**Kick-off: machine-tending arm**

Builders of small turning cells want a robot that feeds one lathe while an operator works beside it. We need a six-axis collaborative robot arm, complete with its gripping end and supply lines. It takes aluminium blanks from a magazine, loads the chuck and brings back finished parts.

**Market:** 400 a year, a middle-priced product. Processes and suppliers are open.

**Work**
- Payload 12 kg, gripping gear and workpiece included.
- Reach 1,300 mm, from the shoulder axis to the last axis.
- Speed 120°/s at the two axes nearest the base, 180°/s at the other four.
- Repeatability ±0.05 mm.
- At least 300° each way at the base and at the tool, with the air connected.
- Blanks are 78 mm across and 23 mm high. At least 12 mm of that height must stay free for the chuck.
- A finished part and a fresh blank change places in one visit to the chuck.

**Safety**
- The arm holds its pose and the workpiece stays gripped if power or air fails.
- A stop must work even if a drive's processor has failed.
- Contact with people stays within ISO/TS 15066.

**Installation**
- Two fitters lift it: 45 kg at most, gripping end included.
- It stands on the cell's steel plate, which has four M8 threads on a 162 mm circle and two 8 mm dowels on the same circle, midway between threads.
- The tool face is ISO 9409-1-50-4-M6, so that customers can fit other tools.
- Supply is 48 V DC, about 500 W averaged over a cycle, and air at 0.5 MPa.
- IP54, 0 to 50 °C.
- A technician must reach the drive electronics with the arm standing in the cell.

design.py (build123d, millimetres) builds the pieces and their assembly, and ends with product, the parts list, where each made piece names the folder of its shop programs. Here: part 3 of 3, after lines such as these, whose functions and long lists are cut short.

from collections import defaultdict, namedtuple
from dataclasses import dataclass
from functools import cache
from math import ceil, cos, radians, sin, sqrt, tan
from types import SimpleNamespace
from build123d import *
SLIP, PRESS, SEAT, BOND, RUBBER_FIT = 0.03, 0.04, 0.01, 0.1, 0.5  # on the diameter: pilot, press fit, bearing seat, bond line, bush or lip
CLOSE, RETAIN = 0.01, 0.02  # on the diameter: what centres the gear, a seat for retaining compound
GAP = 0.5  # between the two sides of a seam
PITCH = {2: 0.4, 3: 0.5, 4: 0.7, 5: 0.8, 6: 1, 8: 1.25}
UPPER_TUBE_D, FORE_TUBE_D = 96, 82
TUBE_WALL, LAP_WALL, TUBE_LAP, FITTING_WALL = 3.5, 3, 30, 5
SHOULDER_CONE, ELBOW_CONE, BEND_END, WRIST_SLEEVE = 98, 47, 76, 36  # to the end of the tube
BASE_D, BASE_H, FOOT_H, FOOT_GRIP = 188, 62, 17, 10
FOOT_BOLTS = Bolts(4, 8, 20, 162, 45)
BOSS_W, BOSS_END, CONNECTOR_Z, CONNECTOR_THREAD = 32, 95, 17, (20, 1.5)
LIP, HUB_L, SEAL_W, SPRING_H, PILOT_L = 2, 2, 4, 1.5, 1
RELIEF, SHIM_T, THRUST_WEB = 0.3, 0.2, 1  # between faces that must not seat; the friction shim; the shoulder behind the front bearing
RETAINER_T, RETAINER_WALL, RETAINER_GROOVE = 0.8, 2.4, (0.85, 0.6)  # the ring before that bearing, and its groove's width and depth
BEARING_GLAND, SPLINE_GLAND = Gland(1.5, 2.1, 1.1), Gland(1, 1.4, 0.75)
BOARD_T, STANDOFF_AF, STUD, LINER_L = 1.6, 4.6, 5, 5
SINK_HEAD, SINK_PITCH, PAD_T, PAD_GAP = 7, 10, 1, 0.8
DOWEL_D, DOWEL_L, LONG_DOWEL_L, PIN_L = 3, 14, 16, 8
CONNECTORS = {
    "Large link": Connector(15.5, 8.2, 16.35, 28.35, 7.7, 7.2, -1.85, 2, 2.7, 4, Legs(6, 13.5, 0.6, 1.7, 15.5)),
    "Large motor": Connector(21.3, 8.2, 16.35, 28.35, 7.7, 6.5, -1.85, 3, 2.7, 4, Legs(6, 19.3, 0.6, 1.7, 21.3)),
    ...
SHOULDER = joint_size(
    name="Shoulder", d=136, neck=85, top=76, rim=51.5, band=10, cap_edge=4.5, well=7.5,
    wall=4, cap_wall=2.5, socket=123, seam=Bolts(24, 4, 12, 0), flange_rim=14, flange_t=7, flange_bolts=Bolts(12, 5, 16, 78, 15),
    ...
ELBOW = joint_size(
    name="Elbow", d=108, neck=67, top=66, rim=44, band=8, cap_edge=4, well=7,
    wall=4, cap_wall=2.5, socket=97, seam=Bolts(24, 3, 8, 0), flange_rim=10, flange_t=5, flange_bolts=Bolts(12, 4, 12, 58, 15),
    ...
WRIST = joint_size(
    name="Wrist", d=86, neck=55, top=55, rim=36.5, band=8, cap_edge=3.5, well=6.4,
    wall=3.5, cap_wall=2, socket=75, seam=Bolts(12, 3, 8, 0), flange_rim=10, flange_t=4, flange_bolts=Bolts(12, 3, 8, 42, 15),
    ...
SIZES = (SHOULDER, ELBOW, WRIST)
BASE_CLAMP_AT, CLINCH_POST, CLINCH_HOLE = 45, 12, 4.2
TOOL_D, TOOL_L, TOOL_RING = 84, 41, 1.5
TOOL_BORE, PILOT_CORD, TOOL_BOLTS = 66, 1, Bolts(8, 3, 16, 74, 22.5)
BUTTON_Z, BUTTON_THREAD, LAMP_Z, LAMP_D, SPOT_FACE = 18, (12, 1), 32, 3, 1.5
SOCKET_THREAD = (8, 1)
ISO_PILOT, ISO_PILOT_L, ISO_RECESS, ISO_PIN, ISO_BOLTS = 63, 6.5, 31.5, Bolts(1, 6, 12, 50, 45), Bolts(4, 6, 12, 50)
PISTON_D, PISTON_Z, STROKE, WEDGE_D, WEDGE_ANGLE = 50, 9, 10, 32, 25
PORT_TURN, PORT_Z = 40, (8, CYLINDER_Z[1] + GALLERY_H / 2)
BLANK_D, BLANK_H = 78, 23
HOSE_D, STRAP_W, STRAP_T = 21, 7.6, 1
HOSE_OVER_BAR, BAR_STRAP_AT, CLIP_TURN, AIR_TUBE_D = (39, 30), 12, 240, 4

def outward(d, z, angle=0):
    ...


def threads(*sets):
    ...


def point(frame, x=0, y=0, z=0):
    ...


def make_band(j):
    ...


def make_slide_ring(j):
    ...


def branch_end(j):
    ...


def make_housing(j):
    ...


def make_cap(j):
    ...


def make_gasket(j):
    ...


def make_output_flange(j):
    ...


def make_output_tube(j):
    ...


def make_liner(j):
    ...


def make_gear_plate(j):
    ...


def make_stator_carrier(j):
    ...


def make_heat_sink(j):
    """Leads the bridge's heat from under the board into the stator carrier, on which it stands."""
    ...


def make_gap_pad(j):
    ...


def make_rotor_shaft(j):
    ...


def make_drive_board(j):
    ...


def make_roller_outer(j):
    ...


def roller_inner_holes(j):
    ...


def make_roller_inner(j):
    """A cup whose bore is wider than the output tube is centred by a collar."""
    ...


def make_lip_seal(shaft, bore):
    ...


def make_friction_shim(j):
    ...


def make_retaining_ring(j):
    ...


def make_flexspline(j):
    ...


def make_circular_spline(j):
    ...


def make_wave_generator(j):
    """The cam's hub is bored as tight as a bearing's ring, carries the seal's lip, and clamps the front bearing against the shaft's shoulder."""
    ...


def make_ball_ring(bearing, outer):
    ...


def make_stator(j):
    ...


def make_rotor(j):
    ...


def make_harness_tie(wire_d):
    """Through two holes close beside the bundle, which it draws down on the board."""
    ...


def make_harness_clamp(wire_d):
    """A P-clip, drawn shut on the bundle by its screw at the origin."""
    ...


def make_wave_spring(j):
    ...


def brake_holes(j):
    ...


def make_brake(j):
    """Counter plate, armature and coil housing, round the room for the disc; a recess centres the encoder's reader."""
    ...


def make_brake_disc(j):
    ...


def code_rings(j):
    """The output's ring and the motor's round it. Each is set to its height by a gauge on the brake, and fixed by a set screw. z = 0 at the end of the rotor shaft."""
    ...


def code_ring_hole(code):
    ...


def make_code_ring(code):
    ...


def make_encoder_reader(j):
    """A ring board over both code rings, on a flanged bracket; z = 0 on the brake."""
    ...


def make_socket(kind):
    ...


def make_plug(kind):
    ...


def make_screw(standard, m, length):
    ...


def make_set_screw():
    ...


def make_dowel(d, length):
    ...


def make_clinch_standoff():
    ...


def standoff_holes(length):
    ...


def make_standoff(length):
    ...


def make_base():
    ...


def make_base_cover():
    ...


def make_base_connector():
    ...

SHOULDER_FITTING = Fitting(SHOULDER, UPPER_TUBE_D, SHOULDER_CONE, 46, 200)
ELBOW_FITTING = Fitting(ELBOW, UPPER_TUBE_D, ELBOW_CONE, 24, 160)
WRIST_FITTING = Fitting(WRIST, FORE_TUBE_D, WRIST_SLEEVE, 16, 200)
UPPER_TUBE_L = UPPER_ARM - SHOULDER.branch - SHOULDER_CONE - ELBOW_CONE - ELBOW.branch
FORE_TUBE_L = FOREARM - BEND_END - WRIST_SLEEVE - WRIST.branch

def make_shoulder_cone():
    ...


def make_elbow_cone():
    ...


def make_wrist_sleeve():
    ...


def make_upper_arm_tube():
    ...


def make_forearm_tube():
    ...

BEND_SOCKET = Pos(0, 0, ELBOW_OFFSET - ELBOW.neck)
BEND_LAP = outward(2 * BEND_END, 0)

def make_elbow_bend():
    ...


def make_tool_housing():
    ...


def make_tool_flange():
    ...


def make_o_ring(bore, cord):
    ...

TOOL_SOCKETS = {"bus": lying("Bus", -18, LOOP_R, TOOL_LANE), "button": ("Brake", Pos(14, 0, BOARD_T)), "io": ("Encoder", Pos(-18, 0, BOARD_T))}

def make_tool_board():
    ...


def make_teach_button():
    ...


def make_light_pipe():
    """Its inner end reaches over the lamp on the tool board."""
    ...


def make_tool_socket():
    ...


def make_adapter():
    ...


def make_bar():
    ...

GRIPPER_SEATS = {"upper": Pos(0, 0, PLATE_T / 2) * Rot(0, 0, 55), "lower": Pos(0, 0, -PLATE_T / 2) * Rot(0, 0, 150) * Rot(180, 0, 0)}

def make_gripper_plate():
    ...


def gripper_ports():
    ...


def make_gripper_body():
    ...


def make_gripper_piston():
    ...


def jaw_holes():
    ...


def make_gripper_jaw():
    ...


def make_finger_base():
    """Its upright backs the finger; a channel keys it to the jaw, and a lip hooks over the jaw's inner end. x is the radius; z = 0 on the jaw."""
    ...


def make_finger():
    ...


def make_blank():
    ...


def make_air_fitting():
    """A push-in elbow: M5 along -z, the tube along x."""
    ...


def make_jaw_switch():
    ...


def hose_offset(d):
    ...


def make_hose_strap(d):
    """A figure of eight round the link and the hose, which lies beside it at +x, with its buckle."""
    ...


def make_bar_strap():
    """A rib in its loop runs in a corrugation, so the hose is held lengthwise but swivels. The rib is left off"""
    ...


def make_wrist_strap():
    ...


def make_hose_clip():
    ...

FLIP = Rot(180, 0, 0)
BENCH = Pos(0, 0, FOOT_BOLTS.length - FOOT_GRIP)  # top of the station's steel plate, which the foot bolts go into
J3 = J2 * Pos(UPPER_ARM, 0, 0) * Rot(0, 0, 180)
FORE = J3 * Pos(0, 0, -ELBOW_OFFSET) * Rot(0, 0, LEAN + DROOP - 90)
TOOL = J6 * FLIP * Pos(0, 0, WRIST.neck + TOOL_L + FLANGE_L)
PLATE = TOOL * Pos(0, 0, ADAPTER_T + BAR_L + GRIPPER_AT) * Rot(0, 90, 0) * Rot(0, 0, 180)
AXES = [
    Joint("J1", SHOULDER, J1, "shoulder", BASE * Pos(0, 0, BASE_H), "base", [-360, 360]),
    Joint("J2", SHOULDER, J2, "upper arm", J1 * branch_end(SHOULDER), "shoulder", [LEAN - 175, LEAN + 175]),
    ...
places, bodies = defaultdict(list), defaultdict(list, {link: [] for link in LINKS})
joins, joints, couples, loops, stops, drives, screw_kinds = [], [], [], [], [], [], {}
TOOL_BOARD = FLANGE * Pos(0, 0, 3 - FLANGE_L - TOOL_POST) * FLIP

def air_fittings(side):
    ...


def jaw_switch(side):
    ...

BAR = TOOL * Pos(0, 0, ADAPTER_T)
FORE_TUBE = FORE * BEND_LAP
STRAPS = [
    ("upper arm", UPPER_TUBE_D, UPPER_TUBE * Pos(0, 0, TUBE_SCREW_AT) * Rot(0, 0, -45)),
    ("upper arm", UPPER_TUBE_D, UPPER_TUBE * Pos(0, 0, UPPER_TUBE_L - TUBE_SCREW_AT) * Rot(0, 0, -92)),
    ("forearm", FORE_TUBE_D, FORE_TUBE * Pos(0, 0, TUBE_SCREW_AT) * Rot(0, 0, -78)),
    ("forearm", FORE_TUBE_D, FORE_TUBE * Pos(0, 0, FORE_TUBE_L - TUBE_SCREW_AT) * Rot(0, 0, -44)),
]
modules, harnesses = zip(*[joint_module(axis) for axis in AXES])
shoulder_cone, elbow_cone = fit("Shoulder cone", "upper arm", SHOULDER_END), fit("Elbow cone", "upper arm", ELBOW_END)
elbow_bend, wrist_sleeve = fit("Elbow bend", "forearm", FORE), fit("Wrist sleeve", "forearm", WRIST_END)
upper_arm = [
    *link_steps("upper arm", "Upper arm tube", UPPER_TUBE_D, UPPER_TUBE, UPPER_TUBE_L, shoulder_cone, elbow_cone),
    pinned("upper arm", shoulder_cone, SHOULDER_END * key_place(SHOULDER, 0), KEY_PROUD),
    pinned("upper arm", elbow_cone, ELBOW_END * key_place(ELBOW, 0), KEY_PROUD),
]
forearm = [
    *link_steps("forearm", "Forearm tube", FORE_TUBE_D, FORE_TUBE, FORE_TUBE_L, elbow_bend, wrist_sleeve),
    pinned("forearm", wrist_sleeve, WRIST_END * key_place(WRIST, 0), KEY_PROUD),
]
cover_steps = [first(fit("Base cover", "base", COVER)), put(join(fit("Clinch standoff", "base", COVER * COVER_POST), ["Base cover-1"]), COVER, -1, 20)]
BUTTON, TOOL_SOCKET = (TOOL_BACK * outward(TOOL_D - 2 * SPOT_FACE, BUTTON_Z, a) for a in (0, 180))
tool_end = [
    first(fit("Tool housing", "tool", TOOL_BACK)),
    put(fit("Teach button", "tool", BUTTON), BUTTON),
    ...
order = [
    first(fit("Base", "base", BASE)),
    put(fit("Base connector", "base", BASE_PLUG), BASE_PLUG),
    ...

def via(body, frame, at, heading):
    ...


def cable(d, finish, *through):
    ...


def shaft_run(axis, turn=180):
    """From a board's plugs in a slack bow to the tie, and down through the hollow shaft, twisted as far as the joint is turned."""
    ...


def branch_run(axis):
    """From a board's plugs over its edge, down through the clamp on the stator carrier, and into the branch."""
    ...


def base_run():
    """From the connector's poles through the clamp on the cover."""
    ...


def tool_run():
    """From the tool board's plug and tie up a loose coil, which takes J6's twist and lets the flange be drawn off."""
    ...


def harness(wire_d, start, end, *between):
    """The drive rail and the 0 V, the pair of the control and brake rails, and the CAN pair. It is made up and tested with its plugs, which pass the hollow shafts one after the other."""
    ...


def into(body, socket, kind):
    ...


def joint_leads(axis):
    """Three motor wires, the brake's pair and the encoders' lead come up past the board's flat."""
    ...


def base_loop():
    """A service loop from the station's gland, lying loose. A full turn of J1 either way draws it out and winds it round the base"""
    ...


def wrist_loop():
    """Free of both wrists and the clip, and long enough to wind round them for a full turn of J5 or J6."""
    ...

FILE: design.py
def hose():
    """A corrugated hose, held only by the station's gland and the five straps. Its free lengths are 1,200 at the base, 390 at the elbow and 800 at the wrist."""
    strapped = [via(link, at, (hose_offset(d), 0, 0), (0, 0, 1)) for link, d, at in STRAPS]
    return cable(
        HOSE_D, "black plastic",
        *base_loop(),
        via("base", BENCH, (-192, 112, 35), (0.7, 0.4, 0.55)),
        via("shoulder", BENCH, (-72, 170, 185), (0.7, -0.1, 0.7)),
        strapped[0], strapped[1],
        via("upper arm", J3, (20, 88, -22), (-0.7, 0.3, -0.6)),
        via("forearm", FORE, (-82, -8, 5), (0.1, -0.7, -0.7)),
        strapped[2],
        via("forearm", FORE_TUBE * Rot(0, 0, -38), (hose_offset(FORE_TUBE_D), 0, FORE_TUBE_L / 2), (0, 0, 1)),
        strapped[3],
        *wrist_loop(),
        via("tool", BAR, (*HOSE_OVER_BAR, BAR_STRAP_AT), (0, 0, 1)),
        via("tool", HOSE_END, (0, 0, 0), (0, 0, 1)),
    )


HOSE_END = BAR * Pos(*HOSE_OVER_BAR, 55)


def gripper_lines():
    """Four air tubes and two switch leads, out of the hose's end; the lower gripper's tubes take a service loop."""
    start = lambda x, y: via("tool", HOSE_END, (x, y, 0), (0, 0, 1))
    end = lambda at: via("tool", at, (16, 0, 9), (-1, 0, 0))
    on_plate = lambda at, heading: via("tool", PLATE, at, heading)
    lines = [cable(AIR_TUBE_D, "black plastic", start(5 * k - 5, -4), end(at)) for k, at in enumerate(air_fittings("upper"))]
    for k, at in enumerate(air_fittings("lower")):
        r, y = 28 - 3 * k, 5 * k
        loop = [((r - 78, y - 24, 62), (0, 0.3, 1)), ((-84, y - 10, 60 + r), (-1, 0.3, 0)), ((-92 - r, y + 4, 58), (0, 0.3, -1)), ((-92, y + 22, 30), (1, 0.4, -0.3))]
        down = [on_plate((-20, 58 + y, 12), (1, 0.2, -0.1)), on_plate((24 + y, 54 + y, -5 - 2 * y), (0, -0.1, -1))]
        lines.append(cable(AIR_TUBE_D, "black plastic", start(5, 2 - y), *[on_plate(*p) for p in loop], *down, end(at)))
    switch = lambda side: via("tool", jaw_switch(side), (3.8, 0, 18), (-1, 0, -1 if side == "upper" else 0))
    lines.append(cable(2.4, "white plastic", start(0, 5), on_plate((-56, -30, 46), (1, 0, 1)), on_plate((-40, -32, 56), (1, 0, 0)), switch("upper")))
    lines.append(cable(2.4, "white plastic", start(-5, 3), on_plate((-48, 30, 29), (0.4, 1, 0)), on_plate((5, 62, 10), (1, 0, -1)), switch("lower")))
    return lines


# Supply: three rails of 48 V DC from the controller, by the base connector. Their fuses, the shunt for braking energy and all mains are in the controller.
#   Drive rail, for the bridges only: 10 A in use, 25 A fuse, 40 A for 2 s (J2 and J3 lift the rated load at full speed with 37 A).
#   It runs on 2.5 mm2 FEP wires and 30 A plugs as far as J4, whose board has a 15 A fuse, and from there on 1.5 mm2 and 15 A plugs.
#   Control rail, 2 A fuse, in one plug with the CAN pair: the tool, and on each board, behind a fuse, 12 V for the gates and 3.3 V for logic and encoders.
#   Brake rail, 2 A fuse, in the same plug: the six coils and nothing else, 1.2 A while all open.
#   The heavy 0 V wire is the only return between the joints. If it opens, the joints beyond lose their supply and brake; the CAN inputs bear 60 V and carry nothing.
#   The tool's lead alone has a thin 0 V, in place of the brake rail.
# Stop: the drives brake to a halt, and the controller's two-channel circuit then cuts the brake rail and cuts and discharges the drive rail,
#   so the brakes close whatever a joint's processors do. The control rail stays on.
#   With the drive rail off, the pendant's hold-to-run switch feeds the brake rail, and the chosen brake opens; the bridge shorts that motor, so the joint gives slowly.
# Motors: the bridge of the joint's own board, by the orange wires. Shoulder, elbow and wrist have 0.16, 0.11 and 0.13 N m/A, so 40, 41 and 41 V at full speed,
#   25, 16 and 4.6 A for the joint's rated torque, and 32, 21 and 7.7 A at peak.
# Brakes: by the yellow lead, between a switch of the drive's processor and one of the monitor; 0.2 A for 0.2 s to open, then chopped to 30% (0.9 W).
#   A supervisor on 12 V drops brake and gate supply and resets both processors if 3.3 V leaves its window. The monitor reads back brake, gate supply and drive rail.
# Encoders: each track on its own clock and data line, by the grey lead; the drive's processor and the monitor compare them, and either can stop the bridge.
# Tool board: 24 V 0.6 A, two inputs and two outputs on the tool socket; the teach button on an input of its own.
# Grippers: air at 0.5 MPa and the jaw switches' 24 V leads come through the hose from the station's valves.
cables = [
    *harness(SHOULDER.wire_d, base_run(), shaft_run(AXES[0], 0)),
    *harness(SHOULDER.wire_d, branch_run(AXES[0]), shaft_run(AXES[1])),
    *harness(SHOULDER.wire_d, branch_run(AXES[1]), branch_run(AXES[2])),
    *harness(ELBOW.wire_d, shaft_run(AXES[2]), branch_run(AXES[3]), ("forearm", FORE * Pos(BEND_END, 0, 2) * FLIP)),
    *harness(WRIST.wire_d, shaft_run(AXES[3]), branch_run(AXES[4])),
    *harness(WRIST.wire_d, shaft_run(AXES[4]), branch_run(AXES[5])),
    *harness(0, shaft_run(AXES[5]), tool_run()),
    *[lead for axis in AXES for lead in joint_leads(axis)],
    *[cable(1.2, "grey rubber", via("tool", BUTTON, (0, y, -12), (0, 0, -1)), into("tool", TOOL_BOARD * TOOL_SOCKETS["button"][1] * Pos(0, -y, 0), "Brake")) for y in (-1, 1)],
    cable(2.4, "grey rubber", via("tool", TOOL_SOCKET, (0, 0, -10), (0, 0, -1)), into("tool", TOOL_BOARD * TOOL_SOCKETS["io"][1], "Encoder")),
    hose(),
    *gripper_lines(),
]

# ---------------------------------------------------------------- pieces

WHITE, BLUE, BAND_BLUE, BLACK = "white paint", "#1c34c8 plastic", "#1d2c80 plastic", "black anodised"
CAST, BAR_STOCK = "aluminium A356", "aluminium 6061-T6"
DENSITY = {"steel": 7.8, "brass": 8.4, "aluminium": 2.7, "rubber NBR": 1.6, "FR4": 2, "PA6": 1.2, "silicone": 2.8}
pieces = {}


def made(name, shape, material, finish, **more):
    pieces[name] = {"folder": name.lower().replace(" ", "_"), "material": material, "finish": finish, **more}
    return [at * shape for at in places[name]]


def bought(name, shape, sold_as, material="steel", finish=None, **more):
    grams = round(shape.volume * DENSITY[material] / 1000, 1)
    pieces[name] = {"bought": sold_as, "material": material, "finish": finish or material, "grams": grams, **more}
    return [at * shape for at in places[name]]


def standard(name, shape, sold_as, **more):
    pieces[name] = {"bought": sold_as, **more}
    return [at * shape for at in places[name]]


def screw(name):
    kind, m, length = screw_kinds[name]
    return standard(name, make_screw(kind, m, length), f"{kind} M{m}x{length}")


def male(m, pitch, length):
    return [{"male": True, "d": m, "pitch": pitch, "from": [0, 0, 0], "to": [0, 0, -length]}]


def standoff(length):
    sold_as = f"hexagon standoff M3x{length}, male and female"
    return bought(f"Standoff M3x{length}", make_standoff(length), sold_as, "brass", threads=male(3, PITCH[3], STUD) + threads(standoff_holes(length)))


def ball_ring(bearing, outer):
    number, bore, d, w = bearing
    return bought(f"Bearing {number} {'outer' if outer else 'inner'} ring", make_ball_ring(bearing, outer), f"ball bearing {number}-2RS {bore}x{d}x{w}, P6, C3")


def gear(j):
    return f"strain wave reducer, high-torque cup component set size {j.gear}, ratio {j.ratio}, hollow cam with its hub ground to {j.journal} 0/-0.01" + f", drilled and bored {j.cup_bore} to order" * (j is WRIST)


def motor(j):
    return f"frameless servo motor {j.stator_d}x{j.stack}, 48 V, {j.motor_nm[0]} N m rated, {j.motor_nm[1]} N m peak, rotor bore {j.rotor_seat} H7"


def roller(j):
    return f"crossed roller bearing {j.tube_d}x{j.roller_d}x{j.roller_w} with bolt holes and a seal groove"


def brake(j):
    return f"spring-applied disc brake {j.brake_d}x{j.brake_h}, {j.brake_nm} N m, 48 V"


def seal(name, shaft, d):
    return bought(name, make_lip_seal(shaft, d), f"radial shaft seal {shaft}x{d}x{SEAL_W}", "rubber NBR", "black rubber")


def o_ring(name, bore, gland):
    return standard(name, make_o_ring(bore, gland.cord), f"ORING {bore}x{gland.cord}", material="rubber NBR")


def friction_shim(j):
    return bought(f"{j.name} friction shim", make_friction_shim(j), f"diamond-coated friction shim {j.cup_bore}x{j.cup_boss_d}x{SHIM_T}, {j.cup_bolts.count} holes")


def retaining_ring(j):
    return bought(f"{j.core} retaining ring", make_retaining_ring(j), f"light snap ring (circlip) for a {j.ball[2]} mm bore, {RETAINER_T} thick", flexible=True)


GRIPPER = "three-jaw pneumatic gripper, cylinder bore 50, 0.5 MPa, spring-closed version"  # keeps its grip without air
SOLD_AS = {  # socket, plug, rating
    "Large link": ("XT60PW-M", "XT60-F", "30 A, 60 A peak"), "Large motor": ("MR60PW-M", "MR60-F", "30 A, 60 A peak"),
    "Link": ("XT30PW-M", "XT30U-F", "15 A, 30 A peak"), "Motor": ("MR30PW-M", "MR30-FB", "15 A, 30 A peak"),
    "Bus": ("JST PH", "JST PH", "5 poles, 2 A"), "Brake": ("JST PH", "JST PH", "2 poles"), "Encoder": ("JST GH", "JST GH", "6 poles"),
}


def mating(kind, half):
    shape, sold_as = (make_plug if half == "plug" else make_socket)(kind), f"{SOLD_AS[kind][half == 'plug']} connector, {SOLD_AS[kind][2]}, {half}"
    return bought(f"{kind} {half}", shape, sold_as, "PA6", "yellow plastic" if CONNECTORS[kind].pins else "white plastic")


def code_ring(j, track):
    code, bits = (code_rings(j)[0], "20 bit absolute") if track == "output" else (code_rings(j)[1], "17 bit")
    sold_as = f"magnetic code ring on a hub, {bits}, {j.core.lower()}"
    return bought(f"{j.core} {track} encoder ring", make_code_ring(code), sold_as, threads=threads(code_ring_hole(code)))


def reader(j):
    sold_as = f"two-channel absolute encoder reader with a batteryless turn counter, 3.3 V, {j.core.lower()}"
    return bought(f"{j.core} encoder reader", make_encoder_reader(j), sold_as, "FR4", "green plastic")


def gap_pad(j):
    return bought(f"{j.core} gap pad", make_gap_pad(j), f"thermal gap pad {j.sink[0]}x{j.sink[1]}x{PAD_T}, 3 W/mK", "silicone", "grey rubber")


def strap(name, shape, sold_as):
    return bought(name, shape, sold_as, "PA6", "black plastic", flexible=True)


def on_round(d, z, frame=Location()):
    return point(frame, 0, d / 2, z)


def sized(d, z, size, frame=Location()):
    return {"at": on_round(d, z, frame), "size": size}


def true(d, z, size, within=0.025):
    """A seat that runs true to the datums."""
    return {**sized(d, z, size), "position": within, "ra": 0.8}


def placed(d, z):
    return {"at": on_round(d, z), "place": 0.05}


def drawing(face, seat, *features):
    """Tolerances of a turned piece, from its datum face and its datum seat, each (diameter, z)."""
    return {"general": "ISO 2768-mK", "datums": [on_round(*face), on_round(*seat)], "features": list(features)}


def socket_drawing(j, frame, *features):
    return {"general": "ISO 2768-mK", "datums": [on_round(j.groove - 2, 0, frame), on_round(j.socket, -1, frame)], "features": [sized(j.socket, -1, "H7", frame), *features]}


ONE_CHUCKING, ONE_GRINDING = 0.01, 0.008  # how true seats run that are finished in the same holding as their datum


def joint_drawings(j):
    ball_d, rim = j.ball[2], j.bore - 2.6
    roller_seat, hub, lip, register = (j.roller_d, j.z_seat - 3), (j.hub - SLIP, j.z_face + 1), (j.lip, j.z_gear - 1), (j.register, j.z_carrier + 1)
    journal, tube = (j.journal + SEAT, j.z_ball + 2), (j.tube_d - CLOSE, j.z_cup)
    bored = lambda d, z, size: true(d, z, size, ONE_CHUCKING)
    ground = lambda d, z, size: true(d, z, size, ONE_GRINDING)
    return {
        f"{j.name} housing": drawing(
            (j.roller_d - 1, j.z_seat), roller_seat, sized(*roller_seat, "H6"), true(j.gear_d, j.z_bulkhead - 3, "H6", 0.02),
            *[{**placed(*face), "place": 0.02} for face in ((rim, j.z_bulkhead), (j.gear_d + 1, j.z_bulkhead - SPLINE_GLAND.depth))],
            placed(j.gear_d - 1, j.z_ledge), placed(j.d - 3, GAP - j.neck), sized(j.socket, -1, "H7", branch_end(j)),
        ),
        f"{j.name} output flange": drawing(
            (j.hub + 2, j.z_face), hub, sized(*hub, "h7"), sized(j.socket - SLIP, -j.neck - 1, "h7"), placed(j.socket - 3, -j.neck - j.band),
        ),
        f"{j.name} gear plate": drawing(
            (rim, j.z_bulkhead), lip, sized(*lip, "JS6"), bored(j.ball_seat, j.z_ball + 2, "H6"), bored(*register, "js6"),
            placed(rim, j.z_carrier), placed(ball_d - 1, j.z_ball + j.ball[3]), placed(ball_d + 0.6, j.z_ball - RETAINER_GROOVE[0]),
            *[sized(j.shaft_seal, j.z_gear + 2, "H8")] * (j.shaft_seal > ball_d),
        ),
        f"{j.name} stator carrier": drawing(
            (rim, j.z_carrier), register, sized(*register, "JS6"), true(ball_d, j.z_wall + 2, "H6", 0.015), true(j.stator_d + BOND, j.z_stack + j.stack / 2, "H7"),
            sized(j.brake_d + SLIP, j.z_brake + 0.5, "H8"),
        ),
        f"{j.name} rotor shaft": drawing(
            (j.journal + 1, j.z_ball + j.ball[3]), journal, {**sized(*journal, "js5"), "ra": 0.8}, ground(j.journal + SEAT, j.z_wall + 2, "js5"),
            ground(j.rotor_seat + PRESS, j.z_stack + j.stack / 2, "js5"), ground(j.code_seat - SLIP, j.z_end - 2, "h6"),
            bored(j.tube_ball[2] + RETAIN, j.z_end - 2, "H6"), true(j.tube_seal, j.z_tube_seal + 2, "H8"),
        ),
        f"{j.name} output tube": drawing((j.tube_d - 1, j.z_tube), tube, {**sized(*tube, "h5"), "ra": 0.4}),
    }


ISO_SEAT = (ISO_RECESS, -3)
tolerances = {
    "Tool flange": drawing((ISO_PILOT - 4, 0), ISO_SEAT, true(*ISO_SEAT, "H7"), sized(ISO_PILOT - SLIP, -3, [-0.016, SLIP])),  # 63 h8
    "Base": socket_drawing(SHOULDER, Pos(0, 0, BASE_H)),
    "Elbow bend": socket_drawing(ELBOW, BEND_SOCKET, sized(FORE_TUBE_D - 2 * LAP_WALL - BOND, TUBE_LAP / 2, "h8", BEND_LAP)),
    "Tool housing": socket_drawing(WRIST, FLIP),
}
for size in SIZES:
    tolerances |= joint_drawings(size)
for piece, fitting in (("Shoulder cone", SHOULDER_FITTING), ("Elbow cone", ELBOW_FITTING), ("Wrist sleeve", WRIST_FITTING)):
    spigot, lap = (fitting.joint.socket - SLIP, -1), (fitting.tube_d - 2 * LAP_WALL - BOND, fitting.length + TUBE_LAP / 2)
    tolerances[piece] = drawing((fitting.joint.socket - 3, -fitting.joint.band), spigot, sized(*spigot, "h7"), sized(*lap, "h8"))
for piece, tube_d, length in (("Upper arm tube", UPPER_TUBE_D, UPPER_TUBE_L), ("Forearm tube", FORE_TUBE_D, FORE_TUBE_L)):
    laps = [(tube_d - 2 * LAP_WALL, z) for z in (TUBE_LAP / 2, length - TUBE_LAP / 2)]
    tolerances[piece] = drawing((tube_d - 2, 0), laps[0], *[sized(*lap, "H8") for lap in laps])

# Each air port leads to its side of the piston
flows = [
    {"of": "air", "bar": 5, "in": point(fitting, 12, 0, 9), "out": point(PLATE * GRIPPER_SEATS[side] * outward(PISTON_D - 6, z, PORT_TURN)), "bore": 2}
    for side in GRIPPER_SEATS for fitting, z in zip(air_fittings(side), PORT_Z)
]


if __name__ == "__main__":
    assembly = Compound(children=[
        *made("Base", make_base(), CAST, WHITE),  # Base
        *made("Base cover", make_base_cover(), "aluminium 5052-H32", "aluminium"),  # Base cover
        *bought("Base connector", make_base_connector(), "round panel connector M20, 6 poles, 48 V 30 A", "brass", "chrome", threads=male(*CONNECTOR_THREAD, 12)),  # Base connector
        *made("Shoulder housing", make_housing(SHOULDER), CAST, WHITE),  # Shoulder housing
        *made("Shoulder cap", make_cap(SHOULDER), "PC-ABS", BLUE),  # Shoulder cap
        *made("Shoulder cap gasket", make_gasket(SHOULDER), "foam", BAND_BLUE),  # Shoulder cap gasket
        *made("Shoulder seam band", make_band(SHOULDER), "silicone", BAND_BLUE),  # Shoulder seam band
        *made("Shoulder slide ring", make_slide_ring(SHOULDER), "PTFE", "black plastic"),  # Shoulder slide ring
        *made("Shoulder output flange", make_output_flange(SHOULDER), "aluminium 7075-T6", "aluminium"),  # Shoulder output flange
        *made("Shoulder output tube", make_output_tube(SHOULDER), "alloy steel 42CrMo4", "steel"),  # Shoulder output tube
        *made("Shoulder gear plate", make_gear_plate(SHOULDER), BAR_STOCK, "aluminium"),  # Shoulder gear plate
        *made("Shoulder stator carrier", make_stator_carrier(SHOULDER), BAR_STOCK, "aluminium"),  # Shoulder stator carrier
        *made("Shoulder heat sink", make_heat_sink(SHOULDER), BAR_STOCK, "aluminium"),  # Shoulder heat sink
        *made("Shoulder rotor shaft", make_rotor_shaft(SHOULDER), "alloy steel 42CrMo4", "steel"),  # Shoulder rotor shaft
        *bought("Shoulder output bearing outer ring", make_roller_outer(SHOULDER), roller(SHOULDER)),  # Shoulder output bearing outer ring
        *bought("Shoulder output bearing inner ring", make_roller_inner(SHOULDER), roller(SHOULDER), threads=threads(*roller_inner_holes(SHOULDER))),  # Shoulder output bearing inner ring
        *seal("Shoulder output seal", SHOULDER.land, SHOULDER.land + 10),  # Shoulder output seal
        *o_ring("Shoulder bearing O-ring", SHOULDER.roller_seal, BEARING_GLAND),  # Shoulder bearing O-ring
        *o_ring("Shoulder spline O-ring", SHOULDER.gear_d, SPLINE_GLAND),  # Shoulder spline O-ring
        *friction_shim(SHOULDER),  # Shoulder friction shim
        *bought("Shoulder flexspline", make_flexspline(SHOULDER), gear(SHOULDER)),  # Shoulder flexspline
        *bought("Shoulder circular spline", make_circular_spline(SHOULDER), gear(SHOULDER)),  # Shoulder circular spline
        *bought("Shoulder wave generator", make_wave_generator(SHOULDER), gear(SHOULDER)),  # Shoulder wave generator
        *bought("Shoulder stator", make_stator(SHOULDER), motor(SHOULDER), finish="copper"),  # Shoulder stator
        *bought("Shoulder rotor", make_rotor(SHOULDER), motor(SHOULDER)),  # Shoulder rotor
        *bought("Shoulder brake", make_brake(SHOULDER), brake(SHOULDER), finish="blackened steel", threads=threads(*brake_holes(SHOULDER))),  # Shoulder brake
        *bought("Shoulder brake disc", make_brake_disc(SHOULDER), brake(SHOULDER)),  # Shoulder brake disc
        *made("Elbow housing", make_housing(ELBOW), CAST, WHITE),  # Elbow housing
        *made("Elbow cap", make_cap(ELBOW), "PC-ABS", BLUE),  # Elbow cap
        *made("Elbow cap gasket", make_gasket(ELBOW), "foam", BAND_BLUE),  # Elbow cap gasket
        *made("Elbow seam band", make_band(ELBOW), "silicone", BAND_BLUE),  # Elbow seam band
        *made("Elbow slide ring", make_slide_ring(ELBOW), "PTFE", "black plastic"),  # Elbow slide ring
        *made("Elbow output flange", make_output_flange(ELBOW), "aluminium 7075-T6", "aluminium"),  # Elbow output flange
        *made("Elbow output tube", make_output_tube(ELBOW), "alloy steel 42CrMo4", "steel"),  # Elbow output tube
        *made("Elbow gear plate", make_gear_plate(ELBOW), BAR_STOCK, "aluminium"),  # Elbow gear plate
        *made("Elbow stator carrier", make_stator_carrier(ELBOW), BAR_STOCK, "aluminium"),  # Elbow stator carrier
        *made("Elbow heat sink", make_heat_sink(ELBOW), BAR_STOCK, "aluminium"),  # Elbow heat sink
        *made("Elbow rotor shaft", make_rotor_shaft(ELBOW), "alloy steel 42CrMo4", "steel"),  # Elbow rotor shaft
        *bought("Elbow output bearing outer ring", make_roller_outer(ELBOW), roller(ELBOW)),  # Elbow output bearing outer ring
        *bought("Elbow output bearing inner ring", make_roller_inner(ELBOW), roller(ELBOW), threads=threads(*roller_inner_holes(ELBOW))),  # Elbow output bearing inner ring
        *seal("Elbow output seal", ELBOW.land, ELBOW.land + 10),  # Elbow output seal
        *o_ring("Elbow bearing O-ring", ELBOW.roller_seal, BEARING_GLAND),  # Elbow bearing O-ring
        *o_ring("Elbow spline O-ring", ELBOW.gear_d, SPLINE_GLAND),  # Elbow spline O-ring
        *friction_shim(ELBOW),  # Elbow friction shim
        *bought("Elbow flexspline", make_flexspline(ELBOW), gear(ELBOW)),  # Elbow flexspline
        *bought("Elbow circular spline", make_circular_spline(ELBOW), gear(ELBOW)),  # Elbow circular spline
        *bought("Elbow wave generator", make_wave_generator(ELBOW), gear(ELBOW)),  # Elbow wave generator
        *bought("Elbow stator", make_stator(ELBOW), motor(ELBOW), finish="copper"),  # Elbow stator
        *bought("Elbow rotor", make_rotor(ELBOW), motor(ELBOW)),  # Elbow rotor
        *bought("Elbow brake", make_brake(ELBOW), brake(ELBOW), finish="blackened steel", threads=threads(*brake_holes(ELBOW))),  # Elbow brake
        *bought("Elbow brake disc", make_brake_disc(ELBOW), brake(ELBOW)),  # Elbow brake disc
        *made("Wrist housing", make_housing(WRIST), CAST, WHITE),  # Wrist housing
        *made("Wrist cap", make_cap(WRIST), "PC-ABS", BLUE),  # Wrist cap
        *made("Wrist cap gasket", make_gasket(WRIST), "foam", BAND_BLUE),  # Wrist cap gasket
        *made("Wrist seam band", make_band(WRIST), "silicone", BAND_BLUE),  # Wrist seam band
        *made("Wrist slide ring", make_slide_ring(WRIST), "PTFE", "black plastic"),  # Wrist slide ring
        *made("Wrist output flange", make_output_flange(WRIST), "aluminium 7075-T6", "aluminium"),  # Wrist output flange
        *made("Wrist output tube", make_output_tube(WRIST), "alloy steel 42CrMo4", "steel"),  # Wrist output tube
        *made("Wrist gear plate", make_gear_plate(WRIST), BAR_STOCK, "aluminium"),  # Wrist gear plate
        *made("Wrist stator carrier", make_stator_carrier(WRIST), BAR_STOCK, "aluminium"),  # Wrist stator carrier
        *made("Wrist heat sink", make_heat_sink(WRIST), BAR_STOCK, "aluminium"),  # Wrist heat sink
        *made("Wrist rotor shaft", make_rotor_shaft(WRIST), "alloy steel 42CrMo4", "steel"),  # Wrist rotor shaft
        *bought("Wrist output bearing outer ring", make_roller_outer(WRIST), roller(WRIST)),  # Wrist output bearing outer ring
        *bought("Wrist output bearing inner ring", make_roller_inner(WRIST), roller(WRIST), threads=threads(*roller_inner_holes(WRIST))),  # Wrist output bearing inner ring
        *seal("Wrist output seal", WRIST.land, WRIST.land + 10),  # Wrist output seal
        *o_ring("Wrist bearing O-ring", WRIST.roller_seal, BEARING_GLAND),  # Wrist bearing O-ring
        *o_ring("Wrist spline O-ring", WRIST.gear_d, SPLINE_GLAND),  # Wrist spline O-ring
        *friction_shim(WRIST),  # Wrist friction shim
        *bought("Wrist flexspline", make_flexspline(WRIST), gear(WRIST)),  # Wrist flexspline
        *bought("Wrist circular spline", make_circular_spline(WRIST), gear(WRIST)),  # Wrist circular spline
        *bought("Wrist wave generator", make_wave_generator(WRIST), gear(WRIST)),  # Wrist wave generator
        *bought("Wrist stator", make_stator(WRIST), motor(WRIST), finish="copper"),  # Wrist stator
        *bought("Wrist rotor", make_rotor(WRIST), motor(WRIST)),  # Wrist rotor
        *bought("Wrist brake", make_brake(WRIST), brake(WRIST), finish="blackened steel", threads=threads(*brake_holes(WRIST))),  # Wrist brake
        *bought("Wrist brake disc", make_brake_disc(WRIST), brake(WRIST)),  # Wrist brake disc
        *made("Large drive board", make_drive_board(ELBOW), "FR4", "green plastic"),  # Large drive board
        *made("Large cable liner", make_liner(ELBOW), "rubber NBR", "black rubber"),  # Large cable liner
        *seal("Large shaft seal", ELBOW.cam_hub, ELBOW.shaft_seal),  # Large shaft seal
        *seal("Large tube seal", ELBOW.tube_d, ELBOW.tube_seal),  # Large tube seal
        *retaining_ring(ELBOW),  # Large retaining ring
        *gap_pad(ELBOW),  # Large gap pad
        *bought("Large wave spring", make_wave_spring(ELBOW), "wave spring washer for a 47 mm bearing, 2.5 high when free"),  # Large wave spring
        *code_ring(ELBOW, "motor"),  # Large motor encoder ring
        *code_ring(ELBOW, "output"),  # Large output encoder ring
        *reader(ELBOW),  # Large encoder reader
        *ball_ring(ELBOW.ball, False),  # Bearing 6807 inner ring
        *ball_ring(ELBOW.ball, True),  # Bearing 6807 outer ring
        *ball_ring(ELBOW.tube_ball, False),  # Bearing 6704 inner ring
        *ball_ring(ELBOW.tube_ball, True),  # Bearing 6704 outer ring
        *made("Small drive board", make_drive_board(WRIST), "FR4", "green plastic"),  # Small drive board
        *made("Small cable liner", make_liner(WRIST), "rubber NBR", "black rubber"),  # Small cable liner
        *seal("Small shaft seal", WRIST.cam_hub, WRIST.shaft_seal),  # Small shaft seal
        *seal("Small tube seal", WRIST.tube_d, WRIST.tube_seal),  # Small tube seal
        *retaining_ring(WRIST),  # Small retaining ring
        *gap_pad(WRIST),  # Small gap pad
        *bought("Small wave spring", make_wave_spring(WRIST), "wave spring washer for a 32 mm bearing, 2.5 high when free"),  # Small wave spring
        *code_ring(WRIST, "motor"),  # Small motor encoder ring
        *code_ring(WRIST, "output"),  # Small output encoder ring
        *reader(WRIST),  # Small encoder reader
        *ball_ring(WRIST.ball, False),  # Bearing 6705 inner ring
        *ball_ring(WRIST.ball, True),  # Bearing 6705 outer ring
        *ball_ring(WRIST.tube_ball, False),  # Bearing 6702 inner ring
        *ball_ring(WRIST.tube_ball, True),  # Bearing 6702 outer ring
        *made("Shoulder cone", make_shoulder_cone(), CAST, WHITE),  # Shoulder cone
        *made("Upper arm tube", make_upper_arm_tube(), BAR_STOCK, WHITE),  # Upper arm tube
        *made("Elbow cone", make_elbow_cone(), BAR_STOCK, WHITE),  # Elbow cone
        *made("Elbow bend", make_elbow_bend(), CAST, WHITE),  # Elbow bend
        *made("Forearm tube", make_forearm_tube(), BAR_STOCK, WHITE),  # Forearm tube
        *made("Wrist sleeve", make_wrist_sleeve(), BAR_STOCK, WHITE),  # Wrist sleeve
        *made("Tool housing", make_tool_housing(), BAR_STOCK, WHITE),  # Tool housing
        *made("Tool flange", make_tool_flange(), BAR_STOCK, "aluminium"),  # Tool flange
        *made("Tool board", make_tool_board(), "FR4", "green plastic"),  # Tool board
        *standard("Flange seal", make_o_ring(TOOL_D - 4, 1.8), "ORING 80x1.8"),  # Flange seal
        *standard("Pilot seal", make_o_ring(TOOL_BORE, PILOT_CORD), "ORING 66x1"),  # Pilot seal
        *bought("Teach button", make_teach_button(), "panel push button M12, 24 V", threads=male(*BUTTON_THREAD, 12)),  # Teach button
        *bought("Tool socket", make_tool_socket(), "panel socket M8, 6 poles, 24 V", "brass", "chrome", threads=male(*SOCKET_THREAD, 10)),  # Tool socket
        *standard("Light pipe", make_light_pipe(), "light pipe 3x16 with prism end", material="PC", finish="clear", grams=0.1),  # Light pipe
        *made("Adapter", make_adapter(), BAR_STOCK, BLACK),  # Adapter
        *made("Bar", make_bar(), BAR_STOCK, BLACK),  # Bar
        *made("Gripper plate", make_gripper_plate(), BAR_STOCK, "aluminium"),  # Gripper plate
        *made("Finger base", make_finger_base(), BAR_STOCK, BLACK),  # Finger base
        *made("Finger", make_finger(), "aluminium 7075-T6", "aluminium"),  # Finger
        *bought("Gripper body", make_gripper_body(), GRIPPER, "aluminium", threads=threads(gripper_ports())),  # Gripper body
        *bought("Gripper piston", make_gripper_piston(), GRIPPER),  # Gripper piston
        *bought("Gripper jaw", make_gripper_jaw(), GRIPPER, threads=threads(jaw_holes())),  # Gripper jaw
        *bought("Air fitting", make_air_fitting(), "push-in elbow M5 for 4 mm tube", "brass", "chrome", threads=male(5, PITCH[5], 4)),  # Air fitting
        *bought("Jaw switch", make_jaw_switch(), "magnetic cylinder switch, 24 V", "PA6", "grey plastic"),  # Jaw switch
        *bought("Blank", make_blank(), f"sawn aluminium blank {BLANK_D}x{BLANK_H}", "aluminium", prop=True),  # Blank
        *strap("Upper arm strap", make_hose_strap(UPPER_TUBE_D), "cable tie 7.6 with hose loop, for 96"),  # Upper arm strap
        *strap("Forearm strap", make_hose_strap(FORE_TUBE_D), "cable tie 7.6 with hose loop, for 82"),  # Forearm strap
        *strap("Bar strap", make_bar_strap(), "cable tie 7.6 with ribbed swivel hose loop and spacer"),  # Bar strap
        *strap("Wrist strap", make_wrist_strap(), "cable tie 7.6, for 85"),  # Wrist strap
        *strap("Harness tie", make_harness_tie(WRIST.wire_d), "cable tie 2.5"),  # Harness tie
        *strap("Large harness tie", make_harness_tie(ELBOW.wire_d), "cable tie 2.5, long"),  # Large harness tie
        *strap("Tool lead tie", make_harness_tie(0), "cable tie 2.5, short"),  # Tool lead tie
        *bought("Harness clamp", make_harness_clamp(WRIST.wire_d), "P-clip cable clamp 4, for M3", "PA6", "black plastic"),  # Harness clamp
        *bought("Large harness clamp", make_harness_clamp(ELBOW.wire_d), "P-clip cable clamp 4.8, for M3", "PA6", "black plastic"),  # Large harness clamp
        *standard("Clinch standoff", make_clinch_standoff(), f"STANDOFF M3x{CLINCH_POST}"),  # Clinch standoff
        *bought("Hose clip", make_hose_clip(), "open hose clip 32 with a tie slot", "PA6", "black plastic"),  # Hose clip
        *mating("Large link", "socket"),  # Large link socket
        *mating("Large link", "plug"),  # Large link plug
        *mating("Large motor", "socket"),  # Large motor socket
        *mating("Large motor", "plug"),  # Large motor plug
        *mating("Bus", "socket"),  # Bus socket
        *mating("Bus", "plug"),  # Bus plug
        *mating("Link", "socket"),  # Link socket
        *mating("Link", "plug"),  # Link plug
        *mating("Motor", "socket"),  # Motor socket
        *mating("Motor", "plug"),  # Motor plug
        *mating("Brake", "socket"),  # Brake socket
        *mating("Brake", "plug"),  # Brake plug
        *mating("Encoder", "socket"),  # Encoder socket
        *mating("Encoder", "plug"),  # Encoder plug
        *standoff(6),  # Standoff M3x6
        *standoff(25),  # Standoff M3x25
        *standoff(30),  # Standoff M3x30
        *standoff(60),  # Standoff M3x60
        *standoff(70),  # Standoff M3x70
        *standoff(80),  # Standoff M3x80
        *standard("Set screw M2x3 with thread lock", make_set_screw(), "ISO4026 M2x3"),  # Set screw M2x3 with thread lock
        *standard("Dowel 3x8", make_dowel(DOWEL_D, PIN_L), "ISO2338 3x8"),  # Dowel 3x8

        *standard("Dowel 3x14", make_dowel(3, 14), "ISO2338 3x14"),  # Dowel 3x14
        *standard("Dowel 3x16", make_dowel(DOWEL_D, LONG_DOWEL_L), "ISO2338 3x16"),  # Dowel 3x16
        *standard("Foot bolt", make_screw("ISO4762", FOOT_BOLTS.m, FOOT_BOLTS.length), "ISO4762 M8x20"),  # Foot bolt
        *standard("Dowel 6x12", make_dowel(6, 12), "ISO2338 6x12"),  # Dowel 6x12
        *screw("Countersunk screw M3x8 with thread lock"),  # Countersunk screw M3x8 with thread lock
        *screw("Countersunk screw M4x12 with thread lock"),  # Countersunk screw M4x12 with thread lock
        *screw("Cap screw M2x8 with thread lock"),  # Cap screw M2x8 with thread lock
        *screw("Cap screw M3x8 with thread lock"),  # Cap screw M3x8 with thread lock
        *screw("Cap screw M3x12 with thread lock"),  # Cap screw M3x12 with thread lock
        *screw("Cap screw M3x16 with thread lock"),  # Cap screw M3x16 with thread lock
        *screw("Cap screw M3x25 with thread lock"),  # Cap screw M3x25 with thread lock
        *screw("Cap screw M3x30 with thread lock"),  # Cap screw M3x30 with thread lock
        *screw("Cap screw M4x12 with thread lock"),  # Cap screw M4x12 with thread lock
        *screw("Cap screw M4x20 with thread lock"),  # Cap screw M4x20 with thread lock
        *screw("Cap screw M4x25 with thread lock"),  # Cap screw M4x25 with thread lock
        *screw("Cap screw M5x16 with thread lock"),  # Cap screw M5x16 with thread lock
        *screw("Cap screw M5x25 with thread lock"),  # Cap screw M5x25 with thread lock
        *screw("Cap screw M6x12 with thread lock"),  # Cap screw M6x12 with thread lock
        *screw("Cap screw M6x90 with thread lock"),  # Cap screw M6x90 with thread lock
        *screw("Cap screw M8x16 with thread lock"),  # Cap screw M8x16 with thread lock
        *screw("Button screw M3x6"),  # Button screw M3x6
    ])

    product = {
        "name": "Six-axis collaborative robot arm with a double gripper",
        "yearly": 400,
        "pieces": pieces,
        "bodies": bodies,
        "joins": joins,
        "joints": joints,
        "stops": stops,
        "loops": loops,
        "couples": couples,
        "drives": drives,
        "tools": [{"on": "Tool flange-1", "at": point(TOOL), "payload_kg": 12}],
        "cables": cables,
        "order": order,
        "show": [
            {"move": {"J2": 8, "J3": 6, "J4": 14}, "seconds": 0.9},
            {"move": {"J2": 0, "J3": -10, "J4": -10, "upper gripper": STROKE - 2}, "seconds": 0.9},
            {"move": {"J1": 65, "J2": 25, "J3": -15, "J4": 10, "J5": 38}, "seconds": 1.4},
            {"move": {"upper gripper": 0}, "seconds": 0.4},
            {"move": {"J6": 180}, "seconds": 1.2},
            {"move": {axis.name: 0 for axis in AXES}, "seconds": 1.6},
        ],
        "tolerances": tolerances,
        "stands": False,
        "mounted": ["Base-1", *(f"Foot bolt-{k + 1}" for k in range(FOOT_BOLTS.count))],
        "spec": {"grams": 33300 + 3300, "volts": 48, "watts": 500, "ip": 54, "celsius": [0, 50], "flows": flows, "mates": [["Tool flange-1", "PCD 50"], ["Base-1", "PCD 162"]]},
    }
